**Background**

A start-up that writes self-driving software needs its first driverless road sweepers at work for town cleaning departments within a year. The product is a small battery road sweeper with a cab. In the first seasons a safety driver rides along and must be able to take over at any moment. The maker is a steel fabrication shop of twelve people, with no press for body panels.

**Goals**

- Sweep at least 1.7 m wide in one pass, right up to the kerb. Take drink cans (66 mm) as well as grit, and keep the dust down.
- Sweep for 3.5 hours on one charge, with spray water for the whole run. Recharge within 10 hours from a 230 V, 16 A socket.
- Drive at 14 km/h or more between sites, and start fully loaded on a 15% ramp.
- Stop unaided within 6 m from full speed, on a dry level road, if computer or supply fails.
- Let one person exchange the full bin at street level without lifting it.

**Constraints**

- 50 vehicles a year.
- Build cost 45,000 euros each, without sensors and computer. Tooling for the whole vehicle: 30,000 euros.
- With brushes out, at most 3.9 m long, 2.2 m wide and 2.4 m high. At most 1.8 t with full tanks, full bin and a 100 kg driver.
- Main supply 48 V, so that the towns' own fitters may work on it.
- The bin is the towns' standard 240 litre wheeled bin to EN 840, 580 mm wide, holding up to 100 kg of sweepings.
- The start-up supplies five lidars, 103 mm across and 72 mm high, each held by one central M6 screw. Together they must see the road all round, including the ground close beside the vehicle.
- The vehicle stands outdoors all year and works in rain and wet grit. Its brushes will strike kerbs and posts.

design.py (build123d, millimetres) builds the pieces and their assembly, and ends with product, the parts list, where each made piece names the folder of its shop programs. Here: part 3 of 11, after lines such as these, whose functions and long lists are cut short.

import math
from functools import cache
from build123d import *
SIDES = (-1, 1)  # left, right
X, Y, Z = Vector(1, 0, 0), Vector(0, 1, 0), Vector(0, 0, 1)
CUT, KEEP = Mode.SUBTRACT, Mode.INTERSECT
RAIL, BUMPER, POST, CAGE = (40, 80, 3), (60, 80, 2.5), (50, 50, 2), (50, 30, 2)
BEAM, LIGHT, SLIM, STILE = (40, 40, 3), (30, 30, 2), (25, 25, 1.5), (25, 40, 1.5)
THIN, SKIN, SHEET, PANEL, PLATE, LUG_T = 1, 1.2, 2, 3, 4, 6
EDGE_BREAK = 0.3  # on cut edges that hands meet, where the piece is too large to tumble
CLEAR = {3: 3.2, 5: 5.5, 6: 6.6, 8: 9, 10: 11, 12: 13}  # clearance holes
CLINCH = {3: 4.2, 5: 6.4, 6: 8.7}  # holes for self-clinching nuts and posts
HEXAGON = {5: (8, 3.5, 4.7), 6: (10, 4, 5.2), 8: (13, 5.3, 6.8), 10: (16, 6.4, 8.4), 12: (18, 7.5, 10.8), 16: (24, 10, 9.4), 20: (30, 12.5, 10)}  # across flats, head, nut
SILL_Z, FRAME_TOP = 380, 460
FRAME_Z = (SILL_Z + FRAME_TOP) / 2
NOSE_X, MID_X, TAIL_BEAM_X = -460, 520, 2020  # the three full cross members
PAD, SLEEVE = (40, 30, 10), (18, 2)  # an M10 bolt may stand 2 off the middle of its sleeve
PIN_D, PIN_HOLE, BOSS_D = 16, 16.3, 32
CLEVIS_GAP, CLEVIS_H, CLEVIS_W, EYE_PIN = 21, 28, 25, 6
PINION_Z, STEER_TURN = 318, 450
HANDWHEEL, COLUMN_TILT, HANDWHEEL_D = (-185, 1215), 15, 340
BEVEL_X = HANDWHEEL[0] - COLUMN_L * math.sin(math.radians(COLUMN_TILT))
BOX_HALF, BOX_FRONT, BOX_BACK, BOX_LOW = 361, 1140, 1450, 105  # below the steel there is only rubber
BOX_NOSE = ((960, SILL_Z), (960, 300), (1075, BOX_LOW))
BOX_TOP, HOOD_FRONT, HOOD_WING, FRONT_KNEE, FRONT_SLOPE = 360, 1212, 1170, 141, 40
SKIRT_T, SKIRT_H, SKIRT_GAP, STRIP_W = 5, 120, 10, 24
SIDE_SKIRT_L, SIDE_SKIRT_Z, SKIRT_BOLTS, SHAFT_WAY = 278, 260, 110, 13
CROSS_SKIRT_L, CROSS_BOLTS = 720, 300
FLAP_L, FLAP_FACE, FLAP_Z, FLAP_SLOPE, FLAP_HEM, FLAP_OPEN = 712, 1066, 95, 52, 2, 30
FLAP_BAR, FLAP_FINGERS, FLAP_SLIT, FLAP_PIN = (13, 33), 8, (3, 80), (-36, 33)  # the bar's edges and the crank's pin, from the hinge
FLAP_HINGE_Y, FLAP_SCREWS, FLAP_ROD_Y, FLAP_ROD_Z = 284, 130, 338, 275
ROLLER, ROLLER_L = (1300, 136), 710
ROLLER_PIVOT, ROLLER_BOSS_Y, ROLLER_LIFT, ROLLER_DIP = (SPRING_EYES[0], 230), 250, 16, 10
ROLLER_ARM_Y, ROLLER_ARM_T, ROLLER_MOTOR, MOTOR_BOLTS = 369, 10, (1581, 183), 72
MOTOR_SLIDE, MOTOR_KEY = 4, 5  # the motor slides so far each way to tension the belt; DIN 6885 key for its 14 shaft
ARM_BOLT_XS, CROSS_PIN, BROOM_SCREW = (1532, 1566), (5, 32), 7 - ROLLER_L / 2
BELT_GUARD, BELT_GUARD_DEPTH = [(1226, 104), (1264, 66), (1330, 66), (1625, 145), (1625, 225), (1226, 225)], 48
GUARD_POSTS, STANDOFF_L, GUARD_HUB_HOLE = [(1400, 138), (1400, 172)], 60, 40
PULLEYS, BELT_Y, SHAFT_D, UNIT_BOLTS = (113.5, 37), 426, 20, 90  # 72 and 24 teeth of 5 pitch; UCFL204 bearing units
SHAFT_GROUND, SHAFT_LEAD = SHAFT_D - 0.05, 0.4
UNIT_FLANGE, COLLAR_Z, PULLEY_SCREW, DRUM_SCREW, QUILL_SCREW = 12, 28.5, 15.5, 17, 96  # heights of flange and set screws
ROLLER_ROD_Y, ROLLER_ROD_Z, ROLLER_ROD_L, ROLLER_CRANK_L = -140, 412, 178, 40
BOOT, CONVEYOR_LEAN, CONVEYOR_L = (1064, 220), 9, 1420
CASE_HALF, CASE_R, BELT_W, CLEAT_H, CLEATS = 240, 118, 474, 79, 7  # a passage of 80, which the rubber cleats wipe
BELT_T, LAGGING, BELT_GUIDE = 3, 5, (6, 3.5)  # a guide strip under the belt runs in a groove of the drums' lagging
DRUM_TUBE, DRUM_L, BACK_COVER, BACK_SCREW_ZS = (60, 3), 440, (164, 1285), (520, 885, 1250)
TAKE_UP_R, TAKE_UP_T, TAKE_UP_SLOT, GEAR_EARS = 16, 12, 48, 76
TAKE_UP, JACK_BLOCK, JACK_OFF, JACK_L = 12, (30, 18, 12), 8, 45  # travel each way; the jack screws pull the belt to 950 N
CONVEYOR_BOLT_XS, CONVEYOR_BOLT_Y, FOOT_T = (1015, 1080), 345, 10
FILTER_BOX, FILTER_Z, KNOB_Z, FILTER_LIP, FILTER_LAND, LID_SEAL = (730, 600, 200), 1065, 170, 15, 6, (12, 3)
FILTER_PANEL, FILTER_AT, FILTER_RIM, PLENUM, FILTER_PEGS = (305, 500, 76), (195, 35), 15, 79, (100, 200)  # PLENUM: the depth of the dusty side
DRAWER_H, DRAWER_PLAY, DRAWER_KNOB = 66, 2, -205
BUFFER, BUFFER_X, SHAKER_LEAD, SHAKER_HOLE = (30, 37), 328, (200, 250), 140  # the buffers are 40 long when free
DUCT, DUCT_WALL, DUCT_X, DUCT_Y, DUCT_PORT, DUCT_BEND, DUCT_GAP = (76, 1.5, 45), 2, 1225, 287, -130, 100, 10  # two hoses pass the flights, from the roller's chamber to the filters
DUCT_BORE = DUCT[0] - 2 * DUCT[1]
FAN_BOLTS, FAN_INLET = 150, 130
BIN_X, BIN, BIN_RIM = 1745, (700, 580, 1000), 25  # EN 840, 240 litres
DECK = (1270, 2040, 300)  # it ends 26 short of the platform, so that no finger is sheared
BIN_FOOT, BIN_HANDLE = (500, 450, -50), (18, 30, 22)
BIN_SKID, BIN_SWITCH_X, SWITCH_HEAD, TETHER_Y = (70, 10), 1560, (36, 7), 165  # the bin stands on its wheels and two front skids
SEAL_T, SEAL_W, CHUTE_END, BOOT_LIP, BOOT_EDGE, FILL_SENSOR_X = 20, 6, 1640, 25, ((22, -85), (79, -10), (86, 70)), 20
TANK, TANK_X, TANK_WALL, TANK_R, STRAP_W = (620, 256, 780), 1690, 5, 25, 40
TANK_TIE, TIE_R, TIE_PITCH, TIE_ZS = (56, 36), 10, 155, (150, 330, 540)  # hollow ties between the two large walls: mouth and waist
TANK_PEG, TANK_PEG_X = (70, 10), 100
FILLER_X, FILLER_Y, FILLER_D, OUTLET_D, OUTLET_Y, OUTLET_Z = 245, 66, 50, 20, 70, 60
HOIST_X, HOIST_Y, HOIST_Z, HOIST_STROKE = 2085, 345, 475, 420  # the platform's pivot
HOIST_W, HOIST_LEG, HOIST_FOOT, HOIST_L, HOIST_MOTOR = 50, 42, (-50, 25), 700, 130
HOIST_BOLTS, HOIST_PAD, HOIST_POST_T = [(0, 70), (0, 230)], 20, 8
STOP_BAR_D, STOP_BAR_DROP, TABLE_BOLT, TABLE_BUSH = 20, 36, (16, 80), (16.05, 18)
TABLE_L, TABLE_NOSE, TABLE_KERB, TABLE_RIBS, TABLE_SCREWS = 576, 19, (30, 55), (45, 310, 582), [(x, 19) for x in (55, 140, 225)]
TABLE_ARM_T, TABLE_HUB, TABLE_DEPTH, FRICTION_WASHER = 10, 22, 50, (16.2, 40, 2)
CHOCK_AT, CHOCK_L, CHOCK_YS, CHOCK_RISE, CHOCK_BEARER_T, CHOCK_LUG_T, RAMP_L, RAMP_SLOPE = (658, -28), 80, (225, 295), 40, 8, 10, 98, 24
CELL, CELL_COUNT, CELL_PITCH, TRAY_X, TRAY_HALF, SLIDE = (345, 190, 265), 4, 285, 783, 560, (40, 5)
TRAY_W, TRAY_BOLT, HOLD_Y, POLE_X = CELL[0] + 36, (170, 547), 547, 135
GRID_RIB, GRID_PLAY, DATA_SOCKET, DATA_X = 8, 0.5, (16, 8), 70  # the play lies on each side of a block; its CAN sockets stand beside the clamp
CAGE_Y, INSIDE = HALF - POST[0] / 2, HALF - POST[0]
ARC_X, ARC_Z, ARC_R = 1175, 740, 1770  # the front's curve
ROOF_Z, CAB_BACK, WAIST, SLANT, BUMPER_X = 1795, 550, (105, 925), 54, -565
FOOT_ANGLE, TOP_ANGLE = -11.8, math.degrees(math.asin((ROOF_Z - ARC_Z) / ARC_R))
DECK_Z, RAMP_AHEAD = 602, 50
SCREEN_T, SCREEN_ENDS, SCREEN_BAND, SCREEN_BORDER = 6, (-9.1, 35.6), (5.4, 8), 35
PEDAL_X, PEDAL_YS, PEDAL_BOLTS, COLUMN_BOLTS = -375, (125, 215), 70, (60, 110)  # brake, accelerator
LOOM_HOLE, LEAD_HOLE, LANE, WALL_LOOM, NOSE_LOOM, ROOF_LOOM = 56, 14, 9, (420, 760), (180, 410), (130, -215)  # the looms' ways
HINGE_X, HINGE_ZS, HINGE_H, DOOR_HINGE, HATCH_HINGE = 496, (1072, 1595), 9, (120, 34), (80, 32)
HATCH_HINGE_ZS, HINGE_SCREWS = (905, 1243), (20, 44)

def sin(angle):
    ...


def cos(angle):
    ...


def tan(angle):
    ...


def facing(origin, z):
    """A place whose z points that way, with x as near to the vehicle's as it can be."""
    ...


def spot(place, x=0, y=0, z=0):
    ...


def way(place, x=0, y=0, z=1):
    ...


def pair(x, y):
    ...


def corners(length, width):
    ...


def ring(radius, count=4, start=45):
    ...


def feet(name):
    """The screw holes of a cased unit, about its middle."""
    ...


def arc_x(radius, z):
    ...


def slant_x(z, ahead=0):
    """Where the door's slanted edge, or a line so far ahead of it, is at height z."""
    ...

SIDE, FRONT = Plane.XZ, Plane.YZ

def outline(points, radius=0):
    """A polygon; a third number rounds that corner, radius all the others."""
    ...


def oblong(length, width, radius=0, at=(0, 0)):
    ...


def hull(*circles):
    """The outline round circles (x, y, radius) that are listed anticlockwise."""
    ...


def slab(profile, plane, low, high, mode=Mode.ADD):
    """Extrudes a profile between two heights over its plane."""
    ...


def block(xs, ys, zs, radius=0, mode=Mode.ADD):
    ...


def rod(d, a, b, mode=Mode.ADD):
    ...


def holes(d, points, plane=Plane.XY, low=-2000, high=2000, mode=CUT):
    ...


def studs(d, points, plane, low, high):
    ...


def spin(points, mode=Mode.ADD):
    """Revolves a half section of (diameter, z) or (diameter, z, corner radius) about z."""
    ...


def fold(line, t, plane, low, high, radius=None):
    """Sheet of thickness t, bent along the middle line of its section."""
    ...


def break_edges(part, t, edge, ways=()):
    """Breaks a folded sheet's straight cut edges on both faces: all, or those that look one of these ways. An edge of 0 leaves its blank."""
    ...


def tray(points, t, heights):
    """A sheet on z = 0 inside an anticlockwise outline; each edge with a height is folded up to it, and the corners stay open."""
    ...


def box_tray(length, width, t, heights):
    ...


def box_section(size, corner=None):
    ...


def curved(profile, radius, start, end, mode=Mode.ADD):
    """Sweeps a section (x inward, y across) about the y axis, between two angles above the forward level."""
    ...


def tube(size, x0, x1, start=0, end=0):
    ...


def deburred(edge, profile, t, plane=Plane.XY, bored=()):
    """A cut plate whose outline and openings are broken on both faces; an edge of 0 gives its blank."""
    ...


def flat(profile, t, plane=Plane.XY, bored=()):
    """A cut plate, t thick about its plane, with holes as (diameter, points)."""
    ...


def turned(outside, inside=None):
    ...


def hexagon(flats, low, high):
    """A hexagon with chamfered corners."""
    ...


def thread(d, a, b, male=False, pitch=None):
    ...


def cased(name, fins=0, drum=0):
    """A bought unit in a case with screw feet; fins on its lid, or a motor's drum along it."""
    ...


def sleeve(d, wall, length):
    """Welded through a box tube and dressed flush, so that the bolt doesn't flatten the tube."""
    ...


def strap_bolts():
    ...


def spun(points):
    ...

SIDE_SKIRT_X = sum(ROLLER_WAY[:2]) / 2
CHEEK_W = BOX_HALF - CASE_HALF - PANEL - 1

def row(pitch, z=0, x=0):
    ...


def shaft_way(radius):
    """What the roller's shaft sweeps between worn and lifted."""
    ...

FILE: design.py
@cache
@cache
def make_pickup_front():
    """One on each side of the conveyor's boot shuts the chamber's front and roof, and carries a hinge of the litter flap; its holes suit either hand."""
    foot = FLAP_FACE + PANEL / 2
    line = [(foot, FLAP_Z + 8), (foot, FRONT_KNEE), (BOX_FRONT, FRONT_KNEE + (BOX_FRONT - foot) * tan(FRONT_SLOPE)), (BOX_FRONT, BOX_TOP), (HOOD_WING, BOX_TOP)]
    with BuildPart() as part:
        fold(line, PANEL, SIDE, -CHEEK_W / 2, CHEEK_W / 2)
        (inner, z), (outer, _) = sorted((FLAP_HINGE_Y + v - BOX_HALF + CHEEK_W / 2, FLAP_Z + u) for u, v in hinge_screws(1))
        holes(CLEAR[5], pair(inner, z), FRONT)
        slab(hull((-outer, z, CLEAR[5] / 2), (outer, z, CLEAR[5] / 2)), FRONT, FLAP_FACE, FLAP_FACE + PANEL, CUT)
    return part.part


@cache
def make_side_skirt():
    """Hangs inside the door, and spreads under the pickup's side."""
    (front, rear), top, neck = (SIDE_SKIRT_X + s * SIDE_SKIRT_L / 2 for s in SIDES), SIDE_SKIRT_Z + STRIP_W / 2, BOX_LOW - 1
    points = [(BOX_NOSE[2][0], neck), (BOX_FRONT - 10, SKIRT_GAP), (BOX_BACK - 1, SKIRT_GAP), (BOX_BACK - 1, neck), (rear, neck), (rear, top), (front, top), (front, neck)]
    with BuildPart() as part:
        slab(outline(points), SIDE, -SKIRT_T / 2, SKIRT_T / 2)
        slab(shaft_way(SHAFT_WAY - 1), SIDE, -5, 5, CUT)
        holes(7, row(SKIRT_BOLTS, SIDE_SKIRT_Z, SIDE_SKIRT_X), SIDE)
    return part.part


def make_cross_skirt():
    return flat(oblong(CROSS_SKIRT_L, SKIRT_H, 3, (0, (STRIP_W - SKIRT_H) / 2)), SKIRT_T, bored=[(7, row(CROSS_BOLTS))])


def flap_hinge_holes():
    return [(s * FLAP_HINGE_Y + v, 0) for s in SIDES for _, v in hinge_screws(1)]


def flap_outline(end=FLAP_BAR[1]):
    """About the row of screws, down to that distance from the hinge."""
    return oblong(FLAP_L, end - FLAP_BAR[0], 3, (0, HINGE_SCREWS[0] - (FLAP_BAR[0] + end) / 2))


@cache
def make_flap_bar(edge=EDGE_BREAK):
    """Two of these clamp the litter flap; they lift its hem off the road for travel and for reversing."""
    return deburred(edge, flap_outline(), PANEL, bored=[(CLEAR[5], flap_hinge_holes()), (CLINCH[5], row(FLAP_SCREWS))])


@cache
def make_flap_crank():
    """About the hinge; two of them take the push rod's eye between them."""
    x, z = FLAP_PIN
    root = [(s * cos(FLAP_SLOPE) + HINGE_H * sin(FLAP_SLOPE), HINGE_H * cos(FLAP_SLOPE) - s * sin(FLAP_SLOPE)) for s in FLAP_BAR]
    return flat(outline([*root[::-1], (0, 2, 10), (x, z + 17, 8), (x - 17, z - 3, 8), (5, root[1][1], 15)]), PANEL, SIDE, [(6.2, [FLAP_PIN])])


def make_flap_rubber():
    """Slit into fingers: a stone or can lifts one or two, and they drop behind it."""
    end, (slit, depth) = (FLAP_Z - FLAP_HEM + (HINGE_H + PANEL) * cos(FLAP_SLOPE)) / sin(FLAP_SLOPE), FLAP_SLIT
    with BuildSketch() as sheet:
        add(flap_outline(end))
        with Locations((0, HINGE_SCREWS[0] - end)), GridLocations(FLAP_L / FLAP_FINGERS, 1, FLAP_FINGERS - 1, 1):
            SlotOverall(2 * depth, slit, rotation=90, mode=CUT)
    return flat(sheet.sketch, PANEL, bored=[(CLEAR[5], flap_hinge_holes() + row(FLAP_SCREWS))])


@cache
def make_side_clamp_strip():
    return flat(oblong(SIDE_SKIRT_L, STRIP_W, 3), PANEL, bored=[(CLEAR[6], row(SKIRT_BOLTS))])


@cache
def make_cross_clamp_strip(edge=EDGE_BREAK):
    return deburred(edge, oblong(CROSS_SKIRT_L, STRIP_W, 3), PANEL, bored=[(CLEAR[6], row(CROSS_BOLTS))])


ROLLER_TUBE_Z = ROLLER_PIVOT[1] - (BOSS_D + BEAM[1]) / 2


def make_roller_cross_tube():
    return tube(BEAM, ROLLER_ARM_T - ROLLER_ARM_Y, ROLLER_ARM_Y)


ARM_BOLTS = [(x, ROLLER_TUBE_Z) for x in ARM_BOLT_XS]


def make_roller_tube_cap():
    """The left arm is bolted to it, and comes off for changing the roller."""
    front, rear = ROLLER_PIVOT[0] - BEAM[0] / 2 - 5, ARM_BOLT_XS[1] + 18
    return flat(oblong(rear - front, BEAM[1] + 6, 8, ((front + rear) / 2, ROLLER_TUBE_Z)), ROLLER_ARM_T, SIDE, [(10, ARM_BOLTS)])


def make_roller_crank():
    return tube(LIGHT, 0, ROLLER_CRANK_L)


def unit_holes(x=0, z=0):
    return [(x + s * UNIT_BOLTS / 2, z) for s in SIDES]


def roller_arm(tail, *more):
    """Carries a bearing unit."""
    return flat(hull((ROLLER[0] - 36, ROLLER[1], 32), (ROLLER[0] + 45, ROLLER[1], 32), tail, (ROLLER_PIVOT[0] - 30, ROLLER_TUBE_Z + 4, 28)), ROLLER_ARM_T, SIDE, [(36, [ROLLER]), (10, unit_holes(*ROLLER)), *more])


def motor_holes():
    return [(ROLLER_MOTOR[0] + x, ROLLER_MOTOR[1] + z) for x, z in ring(MOTOR_BOLTS / 2)]


def make_roller_arm():
    return roller_arm((*ARM_BOLTS[1], 24), (CLEAR[10], ARM_BOLTS))


def make_roller_motor_arm():
    with BuildPart() as part:
        add(roller_arm((*ROLLER_MOTOR, 54), (30, [ROLLER_MOTOR]), (8, GUARD_POSTS)))
        for x, z in motor_holes():
            slab(hull(*[(x + s * MOTOR_SLIDE, z, CLEAR[8] / 2) for s in SIDES]), SIDE, -ROLLER_ARM_T, ROLLER_ARM_T, CUT)
    return part.part


def make_belt_guard(edge=EDGE_BREAK):
    """Shuts in the belt and both pulleys; only the large one's smooth hub looks through. It draws off outward and forward once the right rear wheel is off."""
    with BuildPart() as part:
        tray(BELT_GUARD, SKIN, [BELT_GUARD_DEPTH] * len(BELT_GUARD))
        break_edges(part, SKIN, edge, [Z])
        holes(CLEAR[8], GUARD_POSTS)
        holes(GUARD_HUB_HOLE, [ROLLER])
    return part.part


@cache
def make_bearing_unit_housing():
    with BuildPart() as part:
        slab(hull((-UNIT_BOLTS / 2, 0, 11.5), (0, 0, 30)), Plane.XY, 0, UNIT_FLANGE)
        slab(hull((0, 0, 30), (UNIT_BOLTS / 2, 0, 11.5)), Plane.XY, 0, UNIT_FLANGE)
        spin([(0, UNIT_FLANGE), (56, UNIT_FLANGE), (54, 23.5), (0, 23.5)])
        holes(28.3, [(0, 0)])
        holes(12, unit_holes())
    return part.part


def hub_thread(bore, hub, z):
    return [thread(6, (bore / 2, 0, z), (hub / 2, 0, z))]


@cache
def make_bearing_unit_ring():
    with BuildPart() as part:
        spin([(SHAFT_D, 2.3), (28.2, 2.3), (28.2, 33.3), (SHAFT_D, 33.3)])
        holes(6, [(0, COLLAR_Z)], FRONT, 0)
    return part.part


@cache
def make_cross_pin():
    d, length = CROSS_PIN
    with BuildPart() as part:
        spin([(d - 2, -length / 2), (d - 1, -length / 2), (d, 1 - length / 2), (d, length / 2 - 1), (d - 1, length / 2), (d - 2, length / 2)])
        block((-0.3, 0.3), (-d, 0), (-length, length), mode=CUT)
    return part.part


def hub_holes(z, pinned=True):
    """In a hub about z: the set screw's hole toward x, and square to it that of the cross pin which carries the torque."""
    holes(6, [(0, z)], FRONT, 0)
    if pinned:
        holes(CROSS_PIN[0], [(0, z)], SIDE)


def shaft(left, right, pinned=()):
    """Bright bar along x, ground to slip through its bearing units, with a cross pin's hole at each of pinned."""
    with BuildPart() as part:
        rod(SHAFT_GROUND, (-left, 0, 0), (right, 0, 0))
        chamfer(part.edges().filter_by(GeomType.CIRCLE), SHAFT_LEAD)
        if pinned:
            holes(CROSS_PIN[0], [(x, 0) for x in pinned])
    return part.part

def make_roller_shaft():
    return shaft(ROLLER_ARM_Y + ROLLER_ARM_T + 36, BELT_Y + 24, [BROOM_SCREW, BELT_Y + PULLEY_SCREW])


def make_roller_brush():
    # Its rows run in a V, which draws litter in to the conveyor's width; they are drawn straight
    half, tip = ROLLER_L / 2, ROLLER[1] - 1
    with BuildPart() as part:
        slab(outline([(r * cos(k * 30 + a), r * sin(k * 30 + a)) for k in range(12) for r, a in ((48, -9), (tip, -7), (tip, 7), (48, 9))]), Plane.XY, 16 - half, half - 16)
        studs(40, [(0, 0)], Plane.XY, -half, half)
        holes(SHAFT_D, [(0, 0)])
        hub_holes(BROOM_SCREW)
    return part.part


def make_roller_motor():
    with BuildPart() as part:
        spin([(0, -200), (104, -200, 10), (108, -16), (108, 0), (14.2, 0), (14.2, -180), (0, -180)])
        holes(8, ring(MOTOR_BOLTS / 2), low=-16)
    return part.part


def make_roller_motor_shaft():
    end = BELT_Y + 10 - ROLLER_ARM_Y
    with BuildPart() as part:
        rod(14, (0, 0, -179.8), (0, 0, end))
        block((-9, 0), (-MOTOR_KEY / 2, MOTOR_KEY / 2), (end - 28, end - 3))
    return part.part


def pulley(d, bore, flange=0):
    """The belt runs about z = 0; the hub's set screw lies outside it."""
    # The teeth of pulleys and belt are not drawn
    rim = [(d + flange, -10), (d + flange, -8), (d, -8), (d, 8), (d + flange, 8), (d + flange, 10)] if flange else [(d, -10), (d, 10)]
    with BuildPart() as part:
        spin([(bore, -10), *rim, (bore + 14, 10), (bore + 14, 21), (bore, 21)])
        hub_holes(PULLEY_SCREW, bore == SHAFT_D)
        if bore != SHAFT_D:
            block((-9.3, 0), (-MOTOR_KEY / 2, MOTOR_KEY / 2), (-10, 21), mode=CUT)
    return part.part


def make_roller_pulley():
    return pulley(PULLEYS[0], SHAFT_D)


def make_motor_pulley():
    return pulley(PULLEYS[1], 14, 8)


def make_roller_belt():
    """Toothed, 815 long on its pitch line; eleven teeth of the small pulley share the 490 N of the peak torque."""
    with BuildPart() as part:
        for more, mode in ((2, Mode.ADD), (0, CUT)):
            slab(hull((*ROLLER, PULLEYS[0] / 2 + more), (*ROLLER_MOTOR, PULLEYS[1] / 2 + more)), SIDE, -7.5, 7.5, mode)
    return part.part


# ---------------------------------------------------------------- conveyor and filter; z runs up the belt from the lower drum
CONVEYOR = Pos(BOOT[0], 0, BOOT[1]) * Rot(0, CONVEYOR_LEAN, 0)
BIN_TOP = FRAME_TOP + PANEL + BIN[2]
LID_Z = BIN_TOP + SEAL_T
CASE_EDGE = CASE_R + SHEET
BACK_SCREWS = [(CASE_EDGE - 13, z) for z in BACK_SCREW_ZS]


def in_conveyor(x, z):
    point = spot(CONVEYOR.inverse(), x, 0, z)
    return point.X, point.Z


def chute_line():
    """From the head's top to where the chute lands on the bin's lid."""
    return (CASE_R + 20, CONVEYOR_L + CASE_R), in_conveyor(CHUTE_END, LID_Z + SHEET)


@cache
def make_conveyor_side():
    edge = CASE_EDGE
    top, foot = chute_line()
    throat = (edge, foot[1] - (foot[0] - edge) * tan(CONVEYOR_LEAN))
    points = [(-edge, -edge, edge - 1), (BOOT_LIP, -edge, 6), *BOOT_EDGE, (edge, 140), throat, (foot[0] + 12, foot[1] + 12 * tan(CONVEYOR_LEAN)), (top[0] + 4, top[1] + 6), (-edge, top[1] + 6, edge - 1)]
    with BuildPart() as part:
        slab(outline(points), SIDE, -PANEL / 2, PANEL / 2)
        slab(hull(*[(0, CONVEYOR_L + s * TAKE_UP, 14) for s in SIDES]), SIDE, -5, 5, CUT)
        holes(SHAFT_D + 4, [(0, 0)], SIDE)
        holes(8, pair(TAKE_UP_SLOT, CONVEYOR_L), SIDE)
        holes(CLINCH[6], BACK_SCREWS, SIDE)
    return part.part


def make_conveyor_front():
    """Boot, carrying wall and head in one rolled sheet."""
    mid = CASE_R + SHEET / 2
    with BuildPart() as part:
        fold([(BOOT_LIP, -mid), (-mid, -mid), (-mid, CONVEYOR_L + mid), (chute_line()[0][0], CONVEYOR_L + mid)], SHEET, SIDE, -CASE_HALF, CASE_HALF, CASE_R)
    return part.part


def make_conveyor_back():
    """Comes off for lacing the belt."""
    leg, face = CASE_HALF + PANEL + THIN / 2, CASE_EDGE + 1.5 * THIN
    with BuildPart() as part:
        fold([(CASE_EDGE - 23, -leg), (face, -leg), (face, leg), (CASE_EDGE - 23, leg)], THIN, Plane.XY, *BACK_COVER)
        holes(CLEAR[6], BACK_SCREWS, SIDE)
    return part.part


def make_chute_roof():
    return flat(oblong(math.dist(*chute_line()) - 3.6, 2 * CASE_HALF), SHEET)


def lid_window():
    return oblong(CHUTE_END - BIN_X + BIN[0] / 2 - BIN_RIM - 8, 2 * CASE_HALF - 10, 10, ((CHUTE_END - BIN_X - BIN[0] / 2 + BIN_RIM - 8) / 2, 0))


def make_bin_lid():
    with BuildPart() as part:
        box_tray(BIN[0] + 10, BIN[1] + 20, SHEET, [25, 0, 25, 0])
        slab(lid_window(), Plane.XY, 0, SHEET, CUT)
        holes(CLEAR[8], [(FILL_SENSOR_X, 0)])
    return part.part


def make_bin_seal():
    """A strip brush, under which the bin's rim slides; its bristles are drawn as a wall"""
    with BuildPart() as part:
        for inset, mode in ((BIN_RIM - SEAL_W, Mode.ADD), (BIN_RIM + SEAL_W, CUT)):
            slab(oblong(BIN[0] - inset, BIN[1] - inset, 40 - inset / 2), Plane.XY, -SEAL_T, 0, mode)
    return part.part


def foot_holes():
    return [(x, CONVEYOR_BOLT_Y) for x in CONVEYOR_BOLT_XS]


@cache
def make_conveyor_foot():
    (front, rear), root = CONVEYOR_BOLT_XS, CASE_HALF + PANEL
    return flat(outline([(front - 25, root), (rear + 60, root), (rear + 25, CONVEYOR_BOLT_Y + 22, 10), (front - 25, CONVEYOR_BOLT_Y + 22, 10)]), FOOT_T, bored=[(10, foot_holes())])


@cache
def make_conveyor_gusset():
    return flat(outline([(0, 0), (115, 0), (115, 12), (12, 160), (0, 160)]), LUG_T, FRONT)


@cache
def make_take_up_plate():
    """Carries a bearing unit of the head drum; a jack screw pushes it up its slots."""
    with BuildPart() as part:
        slab(hull(*[(x, y, TAKE_UP_R) for x, y in ((GEAR_EARS, 0), (0, UNIT_BOLTS / 2), (-GEAR_EARS, 0), (0, -UNIT_BOLTS / 2))]), Plane.XY, -TAKE_UP_T / 2, TAKE_UP_T / 2)
        for s in SIDES:
            slab(hull((s * TAKE_UP_SLOT, -TAKE_UP, 4.5), (s * TAKE_UP_SLOT, TAKE_UP, 4.5)), Plane.XY, -TAKE_UP_T, TAKE_UP_T, CUT)
        holes(36, [(0, 0)])
        holes(10, [(0, y) for y, _ in unit_holes()])
        holes(8, [(s * GEAR_EARS, 0) for s in SIDES])
    return part.part


@cache
def make_boot_pad():
    """Carries a bearing unit of the boot drum."""
    return flat(oblong(60, UNIT_BOLTS + 2 * TAKE_UP_R, TAKE_UP_R), TAKE_UP_T, bored=[(36, [(0, 0)]), (10, [(0, y) for y, _ in unit_holes()])])


@cache
def make_jack_block():
    width, height, t = JACK_BLOCK
    return flat(oblong(width, height, at=(0, height / 2 - JACK_OFF)), t, bored=[(8, [(0, 0)])])


@cache
def make_drum_lagging():
    d, half, groove = DRUM_TUBE[0] + 2 * LAGGING, DRUM_L / 2, BELT_GUIDE[0] / 2 + 1
    root = d - 2 * BELT_GUIDE[1] - 0.6
    return turned([(d, -half), (d, -groove), (root, -groove), (root, groove), (d, groove), (d, half)], [(DRUM_TUBE[0], -half), (DRUM_TUBE[0], half)])


@cache
def make_drum_tube():
    with BuildPart() as part:
        studs(DRUM_TUBE[0], [(0, 0)], FRONT, -DRUM_L / 2, DRUM_L / 2)
        holes(DRUM_TUBE[0] - 2 * DRUM_TUBE[1], [(0, 0)], FRONT)
    return part.part


DRUM_END = [(DRUM_TUBE[0] - 8, 0), (DRUM_TUBE[0] - 6.2, 0.9), (DRUM_TUBE[0] - 6.2, 8), (36, 8), (36, 23), (34, 24)]
DRUM_BORE = [(SHAFT_D + 1, 0), (SHAFT_D, 0.5), (SHAFT_D, 23.5), (SHAFT_D + 1, 24)]


@cache
def make_drum_end():
    with BuildPart() as part:
        spin(DRUM_END + DRUM_BORE[::-1])
        hub_holes(DRUM_SCREW)
    return part.part


UNIT_Y = CASE_HALF + PANEL + TAKE_UP_T  # the bearing units' backs


def make_boot_shaft():
    return shaft(UNIT_Y + 35, UNIT_Y + 35)


def make_head_shaft():
    return shaft(UNIT_Y + STANDOFF_L + 104, UNIT_Y + 35, [-UNIT_Y - STANDOFF_L - QUILL_SCREW, 8 - DRUM_L / 2 - DRUM_SCREW])


def make_conveyor_belt():
    inner, guide = DRUM_TUBE[0] / 2 + LAGGING, BELT_GUIDE[0] / 2
    track = lambda radius: hull((0, 0, radius), (0, CONVEYOR_L, radius))
    with BuildPart() as part:
        slab(track(inner + BELT_T), SIDE, -BELT_W / 2, BELT_W / 2)
        with Locations(*[(s * (inner + BELT_T + CLEAT_H / 2), 0, (k + 0.5 + s / 4) * CONVEYOR_L / CLEATS) for s in SIDES for k in range(CLEATS)]):
            Box(CLEAT_H, BELT_W, 6)
        for low, high in ((-BELT_W, -guide), (guide, BELT_W)):
            slab(track(inner), SIDE, low, high, CUT)
        slab(track(inner - BELT_GUIDE[1]), SIDE, -guide, guide, CUT)
    return part.part


def make_conveyor_gearmotor():
    with BuildPart() as part:
        slab(oblong(2 * GEAR_EARS + 24, 50, 10), Plane.XY, 0, 8)
        slab(oblong(104, 104, 16), Plane.XY, 0, 88)
        rod(86, (0, -52, 45), (0, -225, 45))
        holes(32.2, [(0, 0)])
        holes(CLEAR[8], [(s * GEAR_EARS, 0) for s in SIDES])
    return part.part


def make_conveyor_quill():
    with BuildPart() as part:
        spin([(SHAFT_D, 0), (32, 0), (32, 103), (SHAFT_D, 103)])
        hub_holes(QUILL_SCREW)
    return part.part


@cache
def make_standoff(d, length, stud):
    """Hexagon spacer on z = 0, with a stud below and a tapped hole above."""
    with BuildPart() as part:
        add(hexagon(HEXAGON[d][0], 0, length))
        rod(d, (0, 0, 0), (0, 0, -stud))
        holes(d, [(0, 0)], low=length - min(2.5 * d, length - 2))
    return part.part


def standoff_threads(d, length, stud):
    return [thread(d, (0, 0, 0), (0, 0, -stud), True), thread(d, (0, 0, length), (0, 0, length - min(2.5 * d, length - 2)))]


FILTER_HALF, FILTER_EDGE, FILTER_FLOOR = FILTER_BOX[0] / 2 - SKIN, FILTER_BOX[2] - LID_SEAL[1], SKIN - FILTER_BOX[1] / 2
FILTER_FACE = FILTER_BOX[2] - BUFFER[1] - LUG_T  # where the shaker's frame lies on the filters
SEAT_T = FILTER_FACE - FILTER_PANEL[2] - PLENUM


def make_filter_box():
    """Floor, back and top; z points forward from the conveyor. The two ends are seam welded to it."""
    wall, rim = (FILTER_BOX[1] - SKIN) / 2, FILTER_EDGE - SKIN / 2
    half = [(FILTER_BOX[1] / 2 + FILTER_LIP, rim), (wall, rim), (wall, SKIN / 2)]
    with BuildPart() as part:
        fold(half + [(-y, z) for y, z in half[::-1]], SKIN, FRONT, -FILTER_HALF, FILTER_HALF)
        holes(DUCT_BORE, pair(DUCT_Y, DUCT_PORT))
    return part.part


@cache
def make_filter_end():
    """A dust drawer comes out through it, toward the hatch."""
    with BuildPart() as part:
        slab(oblong(FILTER_BOX[1] + 2 * FILTER_LAND, FILTER_EDGE + FILTER_LAND, 2, (0, (FILTER_EDGE - FILTER_LAND) / 2)), FRONT, -SKIN / 2, SKIN / 2)
        block((-SKIN, SKIN), (FILTER_FLOOR, FILTER_FLOOR + DRAWER_H + DRAWER_PLAY), (SKIN, PLENUM), mode=CUT)
        holes(CLEAR[10], [(DRAWER_KNOB, (PLENUM + SKIN) / 2)], FRONT)
    return part.part


DRAWER_L = (FILTER_BOX[0] - DRAWER_PLAY) / 2


@cache
def make_dust_drawer():
    """Two of these cover the whole floor of the dusty side, and take 3.4 litres of what is shaken off."""
    with BuildPart() as part:
        box_tray(DRAWER_L, PLENUM - SKIN - DRAWER_PLAY, THIN, [DRAWER_H, 0, DRAWER_H, DRAWER_H])
    return part.part


@cache
def make_drawer_front():
    """A star knob draws it on the box's end; its folded edge is the pull."""
    half, foot = PLENUM / 2 + FILTER_LAND, FILTER_FLOOR - 24
    with BuildPart() as part:
        fold([(SHEET / 2, DRAWER_KNOB + 20), (SHEET / 2, foot), (25, foot)], SHEET, Plane.XY, -half, half)
        holes(CLEAR[10], [(DRAWER_KNOB, 0)], FRONT)
    return part.part


def filter_windows(plate, t, less=0):
    """A plate on z = 0 with a window for each filter, so much narrower toward the outside."""
    with BuildPart() as part:
        slab(plate, Plane.XY, 0, t)
        for middle in pair(FILTER_AT[0] - less / 2, FILTER_AT[1]):
            slab(oblong(FILTER_PANEL[0] - 2 * FILTER_RIM - less, FILTER_PANEL[1] - 2 * FILTER_RIM, 10, middle), Plane.XY, 0, t, CUT)
    return part.part


def filter_pegs():
    """Each filter stands on two standoffs, between two more."""
    (length, width, _), (under, beside), peg = FILTER_PANEL, FILTER_PEGS, HEXAGON[8][0] / 2
    return [(x + u, y - v) for x, y in pair(*FILTER_AT) for u, v in pair(under, width / 2 + peg) + pair(length / 2 + peg + 1.5, beside)]


def make_filter_seat():
    """Parts the dusty side from the clean one; welded in all round, it braces the box's four walls."""
    with BuildPart() as part:
        add(filter_windows(oblong(2 * FILTER_HALF, -2 * FILTER_FLOOR), SEAT_T))
        holes(CLEAR[8], filter_pegs())
    return part.part


def make_lid_seal():
    """Drawn as the lid squeezes it, from 4 to 3."""
    with BuildPart() as part:
        for more, mode in ((LID_SEAL[0], Mode.ADD), (-LID_SEAL[0], CUT)):
            slab(oblong(FILTER_BOX[0] + more - LID_SEAL[0], FILTER_BOX[1] + more), Plane.XY, -LID_SEAL[1], 0, mode)
    return part.part


@cache
def make_dust_spigot():
    return sleeve(*DUCT)


@cache
def make_dust_hose():
    """From the pickup's hood up beside the conveyor, and forward into the filter box."""
    port, out = spot(CONVEYOR, -CASE_EDGE, 0, FILTER_Z + DUCT_PORT), way(CONVEYOR, 1, 0, 0)
    foot = Vector(DUCT_X, 0, BOX_TOP + PANEL / 2 + DUCT_GAP)
    with BuildPart() as part:
        with BuildLine() as path:
            FilletPolyline(foot, port + out * ((DUCT_X - port.X) / out.X), port + out * DUCT_GAP, radius=DUCT_BEND)
        with BuildSketch(Plane(foot)):
            Circle(DUCT[0] / 2 + DUCT_WALL)
            Circle(DUCT[0] / 2, mode=CUT)
        sweep(path=path.line)
    return part.part


@cache
def make_hose_clip():
    r = DUCT[0] / 2 + DUCT_WALL
    with BuildPart() as part:
        studs(2 * r + 1.6, [(0, 0)], Plane.XY, -6, 6)
        rod(11, (-r - 5.8, -12, 0), (-r - 5.8, 12, 0))
        holes(2 * r, [(0, 0)])
    return part.part


def knob_points():
    return corners(FILTER_BOX[0] + PAD[1], 2 * KNOB_Z)


def buffer_points():
    return [(x, FILTER_AT[1] + y) for x, y in corners(2 * BUFFER_X, 2 * KNOB_Z)]


def make_filter_lid():
    return flat(oblong(FILTER_BOX[0] + 2 * PAD[1] + 4, FILTER_BOX[1] + 2 * FILTER_LIP, 12), PANEL,
                bored=[(FAN_INLET, [(0, 0)]), (CLEAR[6], corners(FAN_BOLTS, FAN_BOLTS)), (CLEAR[10], knob_points()), (CLEAR[8], buffer_points()), (LEAD_HOLE, [SHAKER_LEAD])])


@cache
def make_panel_filter():
    """Its pleats stand upright, and its soft frame is its seal."""
    length, width, depth = FILTER_PANEL
    with BuildPart() as part:
        slab(oblong(length, width, 4), Plane.XY, 0, depth)
        slab(oblong(length - 2 * FILTER_RIM, width - 2 * FILTER_RIM), Plane.XY, 0, depth, CUT)
        pleats = [(-length / 2 + 8 + k * (length - 16) / 24, 4 + (depth - 16) * (k % 2)) for k in range(25)]
        slab(outline(pleats + [(x, z + 8) for x, z in pleats[::-1]]), SIDE, 8 - width / 2, width / 2 - 8)
    return part.part


@cache
def make_star_knob():
    with BuildPart() as part:
        spin([(0, -16), (10, -16), (10, 0), (18, 0), (18, 12), (40, 15), (40, 26, 3), (0, 26)])
        holes(12, ring(22, 6))
    return part.part


def make_fan_housing():
    """The inlet lies on z = 0; it blows along -x, toward the louvres."""
    with BuildPart() as part:
        slab(oblong(FAN_BOLTS + 26, FAN_BOLTS + 26, 10), Plane.XY, 0, 8)
        spin([(0, 0), (FAN_INLET + 6, 0), (FAN_INLET + 6, 30), (290, 30), (290, 110), (110, 110), (110, 150, 8), (0, 150)])
        block((-220, 0), (-145, -55), (30, 110))
        spin([(0, 0), (FAN_INLET, 0), (FAN_INLET, 33), (284, 33), (284, 107), (14.2, 107), (14.2, 140), (0, 140)], CUT)
        block((-221, 0), (-142, -58), (33, 107), mode=CUT)
        holes(6, corners(FAN_BOLTS, FAN_BOLTS), high=10)
    return part.part


def make_fan_wheel():
    with BuildPart() as part:
        spin([(0, 100), (230, 100), (230, 103), (14, 103), (14, 139.8), (0, 139.8)])
        with PolarLocations(85, 10), Locations((0, 0, 70)):
            Box(56, 2.5, 62, rotation=(0, 0, 25))
    return part.part


def make_shaker_frame():
    """Lies on both filters and carries the shaker between them. It floats on four rubber buffers, so that the filters shake and the box does not."""
    middle = FILTER_AT[1]
    with BuildPart() as part:
        add(filter_windows(oblong(2 * FILTER_AT[0] + FILTER_PANEL[0] - 4, FILTER_PANEL[1] - 4, 8, (0, middle)), LUG_T, 22))
        holes(CLEAR[8], [(0, middle + y) for y, _ in feet("shaker")])
        holes(8, buffer_points())
        holes(24, [(0, middle + SHAKER_HOLE)])
    return part.part


@cache
def make_shaker_buffer():
    """A stud below, a tapped plate above; drawn as the lid squeezes it."""
    d, length = BUFFER
    return spun([(0, -LUG_T), (8, -LUG_T), (8, 0), (d, 0), (d, length), (8, length), (8, length - 10), (0, length - 10)])


def make_filter_shaker():
    with BuildPart() as part:
        add(cased("shaker", drum=64))
        holes(CLEAR[8], feet("shaker"))
    return part.part


# ---------------------------------------------------------------- bin, water and battery
def make_wheeled_bin():
    length, width, height = BIN
    with BuildPart() as part:
        for wall, mode in ((0, Mode.ADD), (4, CUT)):
            for z, x, y, shift in ((BIN_SKID[1] + wall, *BIN_FOOT), (height + wall, length - 2 * BIN_RIM + 8, width - 2 * BIN_RIM + 8, 0)):
                with BuildSketch(Plane.XY.offset(z)):
                    with Locations((shift, 0)):
                        RectangleRounded(x - 2 * wall, y - 2 * wall, 30 - wall)
            loft(mode=mode)
            if not wall:
                slab(oblong(length, width, 40), Plane.XY, height - 30, height)
        rod(BIN_HANDLE[2], *[(length / 2 + BIN_HANDLE[0], s * 200, height - BIN_HANDLE[1]) for s in SIDES])
        for s in SIDES:
            block((length / 2 - 5, length / 2 + 22), (s * 180, s * 196), (height - 38, height - 12))
            rod(200, (222, s * 240, 100), (222, s * 286, 100))
        toe = BIN_FOOT[2] - BIN_FOOT[0] / 2
        for s in SIDES:
            block((toe, toe + BIN_SKID[0]), (s * 80, s * (BIN_FOOT[1] / 2 - 30)), (0, BIN_SKID[1]))
        rod(22, (222, -250, 100), (222, 250, 100))
    return part.part


@cache
def tank_body(wall=0):
    """Nine hollow ties keep its large walls from bulging, and two pegs locate it in the wheel house. With a wall, what lies so far inside it."""
    length, width, height = TANK
    mouth, waist = (d + 2 * wall for d in TANK_TIE)
    half = [(mouth, width / 2 - wall, TIE_R - wall), (mouth + 3 * TIE_R, width / 2 - wall), (mouth + 3 * TIE_R, width), (0, width)]
    tie = spun([(d, -z, *r) for d, z, *r in half[::-1]] + [(waist, 0)] + half)
    d, tip, root = TANK_PEG[0] - 2 * wall, wall - TANK_PEG[1], TANK_PEG[0] + 10
    peg = spun([(0, tip), (d, tip, 8 - wall), (d, wall, wall), (root, wall), (root, wall + 5), (0, wall + 5)])
    with BuildPart() as part:
        cushion(Pos(0, 0, height / 2), length - 2 * wall, width - 2 * wall, height - 2 * wall, TANK_R - wall)
        with Locations(*[facing((x, 0, z), Y) for level in TIE_ZS for x, z in row(TIE_PITCH, level)]):
            add(tie, mode=CUT)
        with Locations(*pair(TANK_PEG_X, 0)):
            add(peg)
    return part.part


@cache
def make_water_tank():
    with BuildPart() as part:
        add(tank_body())
        add(tank_body(TANK_WALL), mode=CUT)
        holes(FILLER_D, [(FILLER_X, s * FILLER_Y) for s in SIDES], low=TANK[2] - 20)
        holes(OUTLET_D, [(OUTLET_Y, OUTLET_Z)], FRONT, high=20 - TANK[0] / 2)
    return part.part


@cache
def make_tank_cap():
    behind = -TANK_WALL - 0.5
    return spun([(0, 14), (70, 14, 4), (70, 0), (FILLER_D, 0), (FILLER_D, behind), (FILLER_D + 1.5, behind), (FILLER_D - 3, -15), (FILLER_D - 6, -15), (FILLER_D - 6, 10), (0, 10)])


@cache
def make_level_sender():
    """Plugs the tank's outer neck; its spigot is the breather and overflow."""
    behind = -TANK_WALL - 0.5
    with BuildPart() as part:
        spin([(0, 26), (70, 26, 4), (70, 0), (FILLER_D, 0), (FILLER_D, behind), (FILLER_D + 1.5, behind), (FILLER_D - 3, -15), (FILLER_D - 6, -15), (FILLER_D - 6, 20), (0, 20)])
        rod(16, (30, 0, 12), (50, 0, 12))
        rod(11, (0, 0, 12), (50, 0, 12), CUT)
    return part.part


@cache
def make_tank_outlet():
    behind = -TANK_WALL - 0.5
    return turned([(OUTLET_D - 2, -12), (OUTLET_D + 1.5, behind), (OUTLET_D, behind), (OUTLET_D, 0), (30, 0), (30, 5), (17, 5), (17, 25)], [(7, -12), (7, 25)])


def strap_line():
    side, top = (size + SHEET / 2 for size in (TANK[0] / 2, TANK[2]))
    half = [(side + 30, SHEET / 2), (side, SHEET / 2), (side, top)]
    return half + [(-x, z) for x, z in half[::-1]]


@cache
def make_tank_strap():
    with BuildPart() as part:
        fold(strap_line(), SHEET, SIDE, -STRAP_W / 2, STRAP_W / 2, PANEL)
        holes(CLEAR[6], [(x - TANK_X, 0) for x, _ in strap_bolts()], high=10)
    return part.part


def tray_bolts():
    return [(TRAY_BOLT[0], s * TRAY_BOLT[1]) for s in SIDES]


def make_battery_tray():
    with BuildPart() as part:
        box_tray(TRAY_W, 2 * TRAY_HALF, PANEL, [0, 60, 0, 60])
        holes(CLEAR[8], tray_bolts() + [(0, s * HOLD_Y) for s in SIDES])
    return part.part


def make_battery_grid():
    """Each block stands in a window, which keeps it from sliding either way. The welds lie in the windows between them."""
    length, width = (size + 2 * GRID_PLAY for size in CELL[:2])
    with BuildPart() as part:
        with BuildSketch():
            RectangleRounded(length + 2 * GRID_RIB, (CELL_COUNT - 1) * CELL_PITCH + width + 2 * GRID_RIB, GRID_RIB)
            with GridLocations(1, CELL_PITCH, 1, CELL_COUNT):
                RectangleRounded(length, width, PLATE, mode=CUT)
            with GridLocations(1, CELL_PITCH, 1, CELL_COUNT - 1):
                RectangleRounded(length, CELL_PITCH - width - 2 * GRID_RIB, PLATE, mode=CUT)
        extrude(amount=PLATE / 2, both=True)
    return part.part


@cache
def make_battery_block():
    lid = CELL[2] - 20
    with BuildPart() as part:
        slab(oblong(*CELL[:2], 8), Plane.XY, 0, lid)
        studs(22, pair(POLE_X, 0), Plane.XY, 0, CELL[2])
        studs(DATA_SOCKET[0], pair(DATA_X, 0), Plane.XY, 0, lid + DATA_SOCKET[1])
    return part.part


@cache
def make_pole_boot():
    """Covers a pole and its lug; the cable leaves upward or along y."""
    with BuildPart() as part:
        spin([(22, 0), (28, 0), (28, 23, 3), (11, 23), (11, 20), (22, 20)])
        rod(11, (0, 0, 10), (0, 20, 10), CUT)
    return part.part


def make_battery_clamp():
    with BuildPart() as part:
        box_tray(60, 2 * TRAY_HALF, PANEL, [0, 30, 0, 30])
        holes(CLEAR[8], [(0, s * HOLD_Y) for s in SIDES])
    return part.part


@cache
def make_threaded_rod(d, length):
    return turned([(d, -length), (d, 0)])


# ---------------------------------------------------------------- bin lift, about the platform's pivot
# The bin is drawn out upright between the platform's kerbs, until its wheels meet the two chocks; its rim is then still under the lid and the gate's header.
# The chocks lie down only when the ramp lands on the road. A tether stays on the handle until then.
TABLE_TOP = FRAME_TOP + PANEL - HOIST_Z
TABLE_HALF = HOIST_Y - HOIST_W / 2 - FRICTION_WASHER[2] - TABLE_ARM_T


@cache
def make_hoist_post():
    """Welded behind the tail cross member; the column is bolted to its inner face."""
    root, low, half, top = TAIL_BEAM_X + RAIL[0] / 2 - HOIST_X, SILL_Z + 6 - HOIST_Z, HOIST_W / 2, HOIST_BOLTS[1][1] + 20
    points = [(root, low), (0, low, 10), (half + 20, -30, 20), (half + 20, 30, 20), (half - 5, top, 10), (5 - half, top, 10), (root, HOIST_BOLTS[0][1], 20)]
    return flat(outline(points), HOIST_POST_T, SIDE, [(CLEAR[10], HOIST_BOLTS)])


@cache
def make_hoist_column():
    """The outer tube, with the gearmotor on its head."""
    low, half = HOIST_FOOT[1], HOIST_W / 2
    with BuildPart() as part:
        slab(oblong(HOIST_W, HOIST_W, 4), Plane.XY, low, low + HOIST_L)
        block((-15, 15), (half - 1, half + HOIST_PAD), (HOIST_BOLTS[0][1] - 20, HOIST_BOLTS[1][1] + 20))
        rod(HOIST_W - 2, (0, 0, low + HOIST_L), (0, 0, low + HOIST_L + HOIST_MOTOR))
        slab(oblong(HOIST_LEG + 0.2, HOIST_LEG + 0.2, 3), Plane.XY, low, low + HOIST_L - 10, CUT)
        holes(10, HOIST_BOLTS, SIDE, -half - HOIST_PAD, -half)
    return part.part


@cache
def make_hoist_leg():
    """The inner tube, with its solid foot."""
    with BuildPart() as part:
        slab(oblong(HOIST_W, HOIST_W, 4), Plane.XY, *HOIST_FOOT)
        slab(oblong(HOIST_LEG, HOIST_LEG, 3), Plane.XY, HOIST_FOOT[1], HOIST_FOOT[1] + HOIST_L - 12)
        holes(TABLE_BOLT[0], [(0, 0)], SIDE)
        holes(STOP_BAR_D + 0.1, [(0, -STOP_BAR_DROP)], SIDE)
        holes(6, [(0, -STOP_BAR_DROP)], FRONT, 0)
    return part.part


def make_stop_bar():
    """Ties the two feet together, and stops the platform both open and folded."""
    with BuildPart() as part:
        studs(STOP_BAR_D, [(0, 0)], FRONT, -HOIST_Y - HOIST_W / 2, HOIST_Y + HOIST_W / 2)
    return part.part


@cache
def make_platform_arm():
    """Drawn open: the hollow of its heel lies round the stop bar. Folded, its finger bears on it."""
    bar, hub, reach = STOP_BAR_D / 2, TABLE_HUB, STOP_BAR_DROP + 4
    end, row_z = TABLE_SCREWS[-1][0] + 15, TABLE_SCREWS[-1][1]
    points = [(-reach, hub, 5), (-reach, bar), (-hub, bar), (-hub, -hub, hub - 1), (bar / 2, -hub), (bar / 2, -TABLE_DEPTH), (40, -TABLE_DEPTH, 30),
              (end, row_z - 13, 6), (end, row_z + 13, 6), (30, row_z + 13, 20), (10, hub, 20)]
    return flat(outline(points), TABLE_ARM_T, SIDE, [(TABLE_BUSH[1], [(0, 0)]), (STOP_BAR_D, [(0, -STOP_BAR_DROP)]), (8, TABLE_SCREWS)])


@cache
def make_platform_rib():
    return tube(SLIM, 8 - TABLE_HALF, TABLE_HALF - 8)


def make_platform_plate(edge=EDGE_BREAK):
    """On z = 0. Its folded kerbs guide the bin and carry it; its tail lies between the chocks."""
    start, height = TABLE_KERB
    half = [(CHOCK_AT[0], CHOCK_YS[0] - 1), (TABLE_L, CHOCK_YS[0] - 1), (TABLE_L, TABLE_HALF), (start, TABLE_HALF), (start, TABLE_HALF - 16), (-TABLE_NOSE, TABLE_HALF - 16)]
    with BuildPart() as part:
        tray(half + [(x, -y) for x, y in half[::-1]], PANEL, [0, 0, height, 0, 0, 0] * 2)
        break_edges(part, PANEL, edge, [Z, X, -X])
        holes(CLEAR[8], [(x, z - TABLE_TOP + PANEL) for x, z in TABLE_SCREWS], SIDE)
    return part.part


CHOCK_UNDER = TABLE_TOP - PANEL - CHOCK_AT[1]  # the plate's underside, above the chocks' pins
RAMP = Pos(0, 0, CHOCK_UNDER + PANEL / 2) * Rot(0, RAMP_SLOPE, 0)


def under_ramp(length, rise=0):
    """A point of the ramp's underside, about the pins, with the chocks raised by that angle."""
    point = spot(Rot(0, rise, 0) * RAMP, length, 0, -PANEL / 2)
    return point.X, point.Z

def make_chock_ramp():
    """A see-saw: off the road the ramp hangs down, and stands its two tongues up 48 high behind the bin's wheels."""
    tip, (inner, outer) = spot(RAMP, RAMP_L), CHOCK_YS
    with BuildPart() as part:
        fold([(-CHOCK_L, RAMP.position.Z), (0, RAMP.position.Z), (tip.X, tip.Z)], PANEL, SIDE, -outer, outer)
        slab(oblong(200, 2 * inner, 3, (-92, 0)), Plane(RAMP), -60, 10, CUT)
    return part.part


@cache
def make_chock_lug():
    points = [(22 - CHOCK_L, CHOCK_UNDER), (22 - CHOCK_L, 5), (-12, -13, 10), (10, -13, 10), under_ramp(50), (*under_ramp(PANEL / 2 * tan(RAMP_SLOPE / 2)), 1.5 * PANEL)]
    return flat(outline(points), CHOCK_LUG_T, SIDE, [(EYE_PIN + 0.2, [(0, 0)])])


@cache
def make_chock_bearer():
    """A pair reaches back from the last rib to each chock; the hanging ramp lies on its sloping end."""
    root = TABLE_RIBS[-1] + SLIM[0] / 2 - CHOCK_AT[0]
    heel = under_ramp(36, CHOCK_RISE)
    points = [(root, CHOCK_UNDER), (root, CHOCK_UNDER - SLIM[1]), (-20, heel[1]), heel, under_ramp(6, CHOCK_RISE), (8, 7.5), (-3, CHOCK_UNDER)]
    return flat(outline(points), CHOCK_BEARER_T, SIDE, [(EYE_PIN + 0.2, [(0, 0)])])


def make_safety_edge():
    """Under the tail cross member: a toe that the rising platform brings up to it stops the lift."""
    with BuildPart() as part:
        slab(outline([(-12, 0), (-12, -25, 10), (12, -25, 10), (12, 0)]), SIDE, -DECK[2], DECK[2])
    return part.part


def make_tether_hook():
    # About the bin's handle; its sprung gate is not drawn
    r = BIN_HANDLE[2] / 2
    with BuildPart() as part:
        slab(hull((0, 0, r + 6), (r, -55, 9)), SIDE, -3, 3)
        slab(hull((0, 0, r), (0, -30, r)), SIDE, -3, 3, CUT)
        block((-2 * r, 0), (-3, 3), (-36, -10), mode=CUT)
        holes(8, [(r, -55)], SIDE)
    return part.part


@cache
def make_guard_sensor():
    return stud_sensor(*SWITCH_HEAD)


# ---------------------------------------------------------------- cab
ARC = Pos(ARC_X, 0, ARC_Z)
FRAME_R = ARC_R - SCREEN_T  # the glass is bonded on this face
PILLAR_X = CAB_BACK - POST[0] / 2
RAIL_Z = ROOF_Z - CAGE[1] / 2


def rolled(size, radius, start, end, corner=None):
    with BuildPart() as part:
        curved(box_section((size[1], size[0], size[2]), corner), radius, start, end)
    return part.part


@cache
def make_front_pillar():
    return rolled(POST, ARC_R - POST[1] / 2, FOOT_ANGLE, TOP_ANGLE)


@cache
def make_rear_pillar():
    return tube(POST, SILL_Z, ROOF_Z - CAGE[1])


@cache
def make_roof_rail():
    return tube(CAGE, arc_x(ARC_R, ROOF_Z) + CAGE[1] / 2 / tan(TOP_ANGLE), CAB_BACK, TOP_ANGLE - 90)


@cache
def make_cab_header():
    return tube(CAGE, -INSIDE, INSIDE)


def make_bumper():
    return tube(BUMPER, PANEL - INSIDE, INSIDE - PANEL)


@cache
def make_bumper_cap():
    return flat(oblong(*BUMPER[:2], 2 * BUMPER[2]), PANEL, SIDE)


@cache
def make_door_sill():
    return tube(RAIL, BUMPER_X + BUMPER[0] / 2, slant_x(FRAME_Z), 0, 90 - SLANT)


@cache
def make_slant_rail():
    return tube(CAGE, (SILL_Z - WAIST[1]) / sin(SLANT), 0, SLANT - 90, SLANT / 2)


@cache
def make_waist_rail():
    return tube(CAGE, WAIST[0], CAB_BACK - POST[0], -SLANT / 2)


@cache
def make_arch_rail():
    return tube(CAGE, slant_x(DECK_Z - CAGE[1] / 2, -CAGE[1] / 2), CAB_BACK - POST[0], 90 - SLANT)


COLUMN_FOOT_X = BEVEL_X + (FRAME_TOP + SHEET - PINION_Z) * tan(COLUMN_TILT)


def column_bolts():
    return [(COLUMN_FOOT_X + 20 + x, y) for x, y in corners(*COLUMN_BOLTS)]
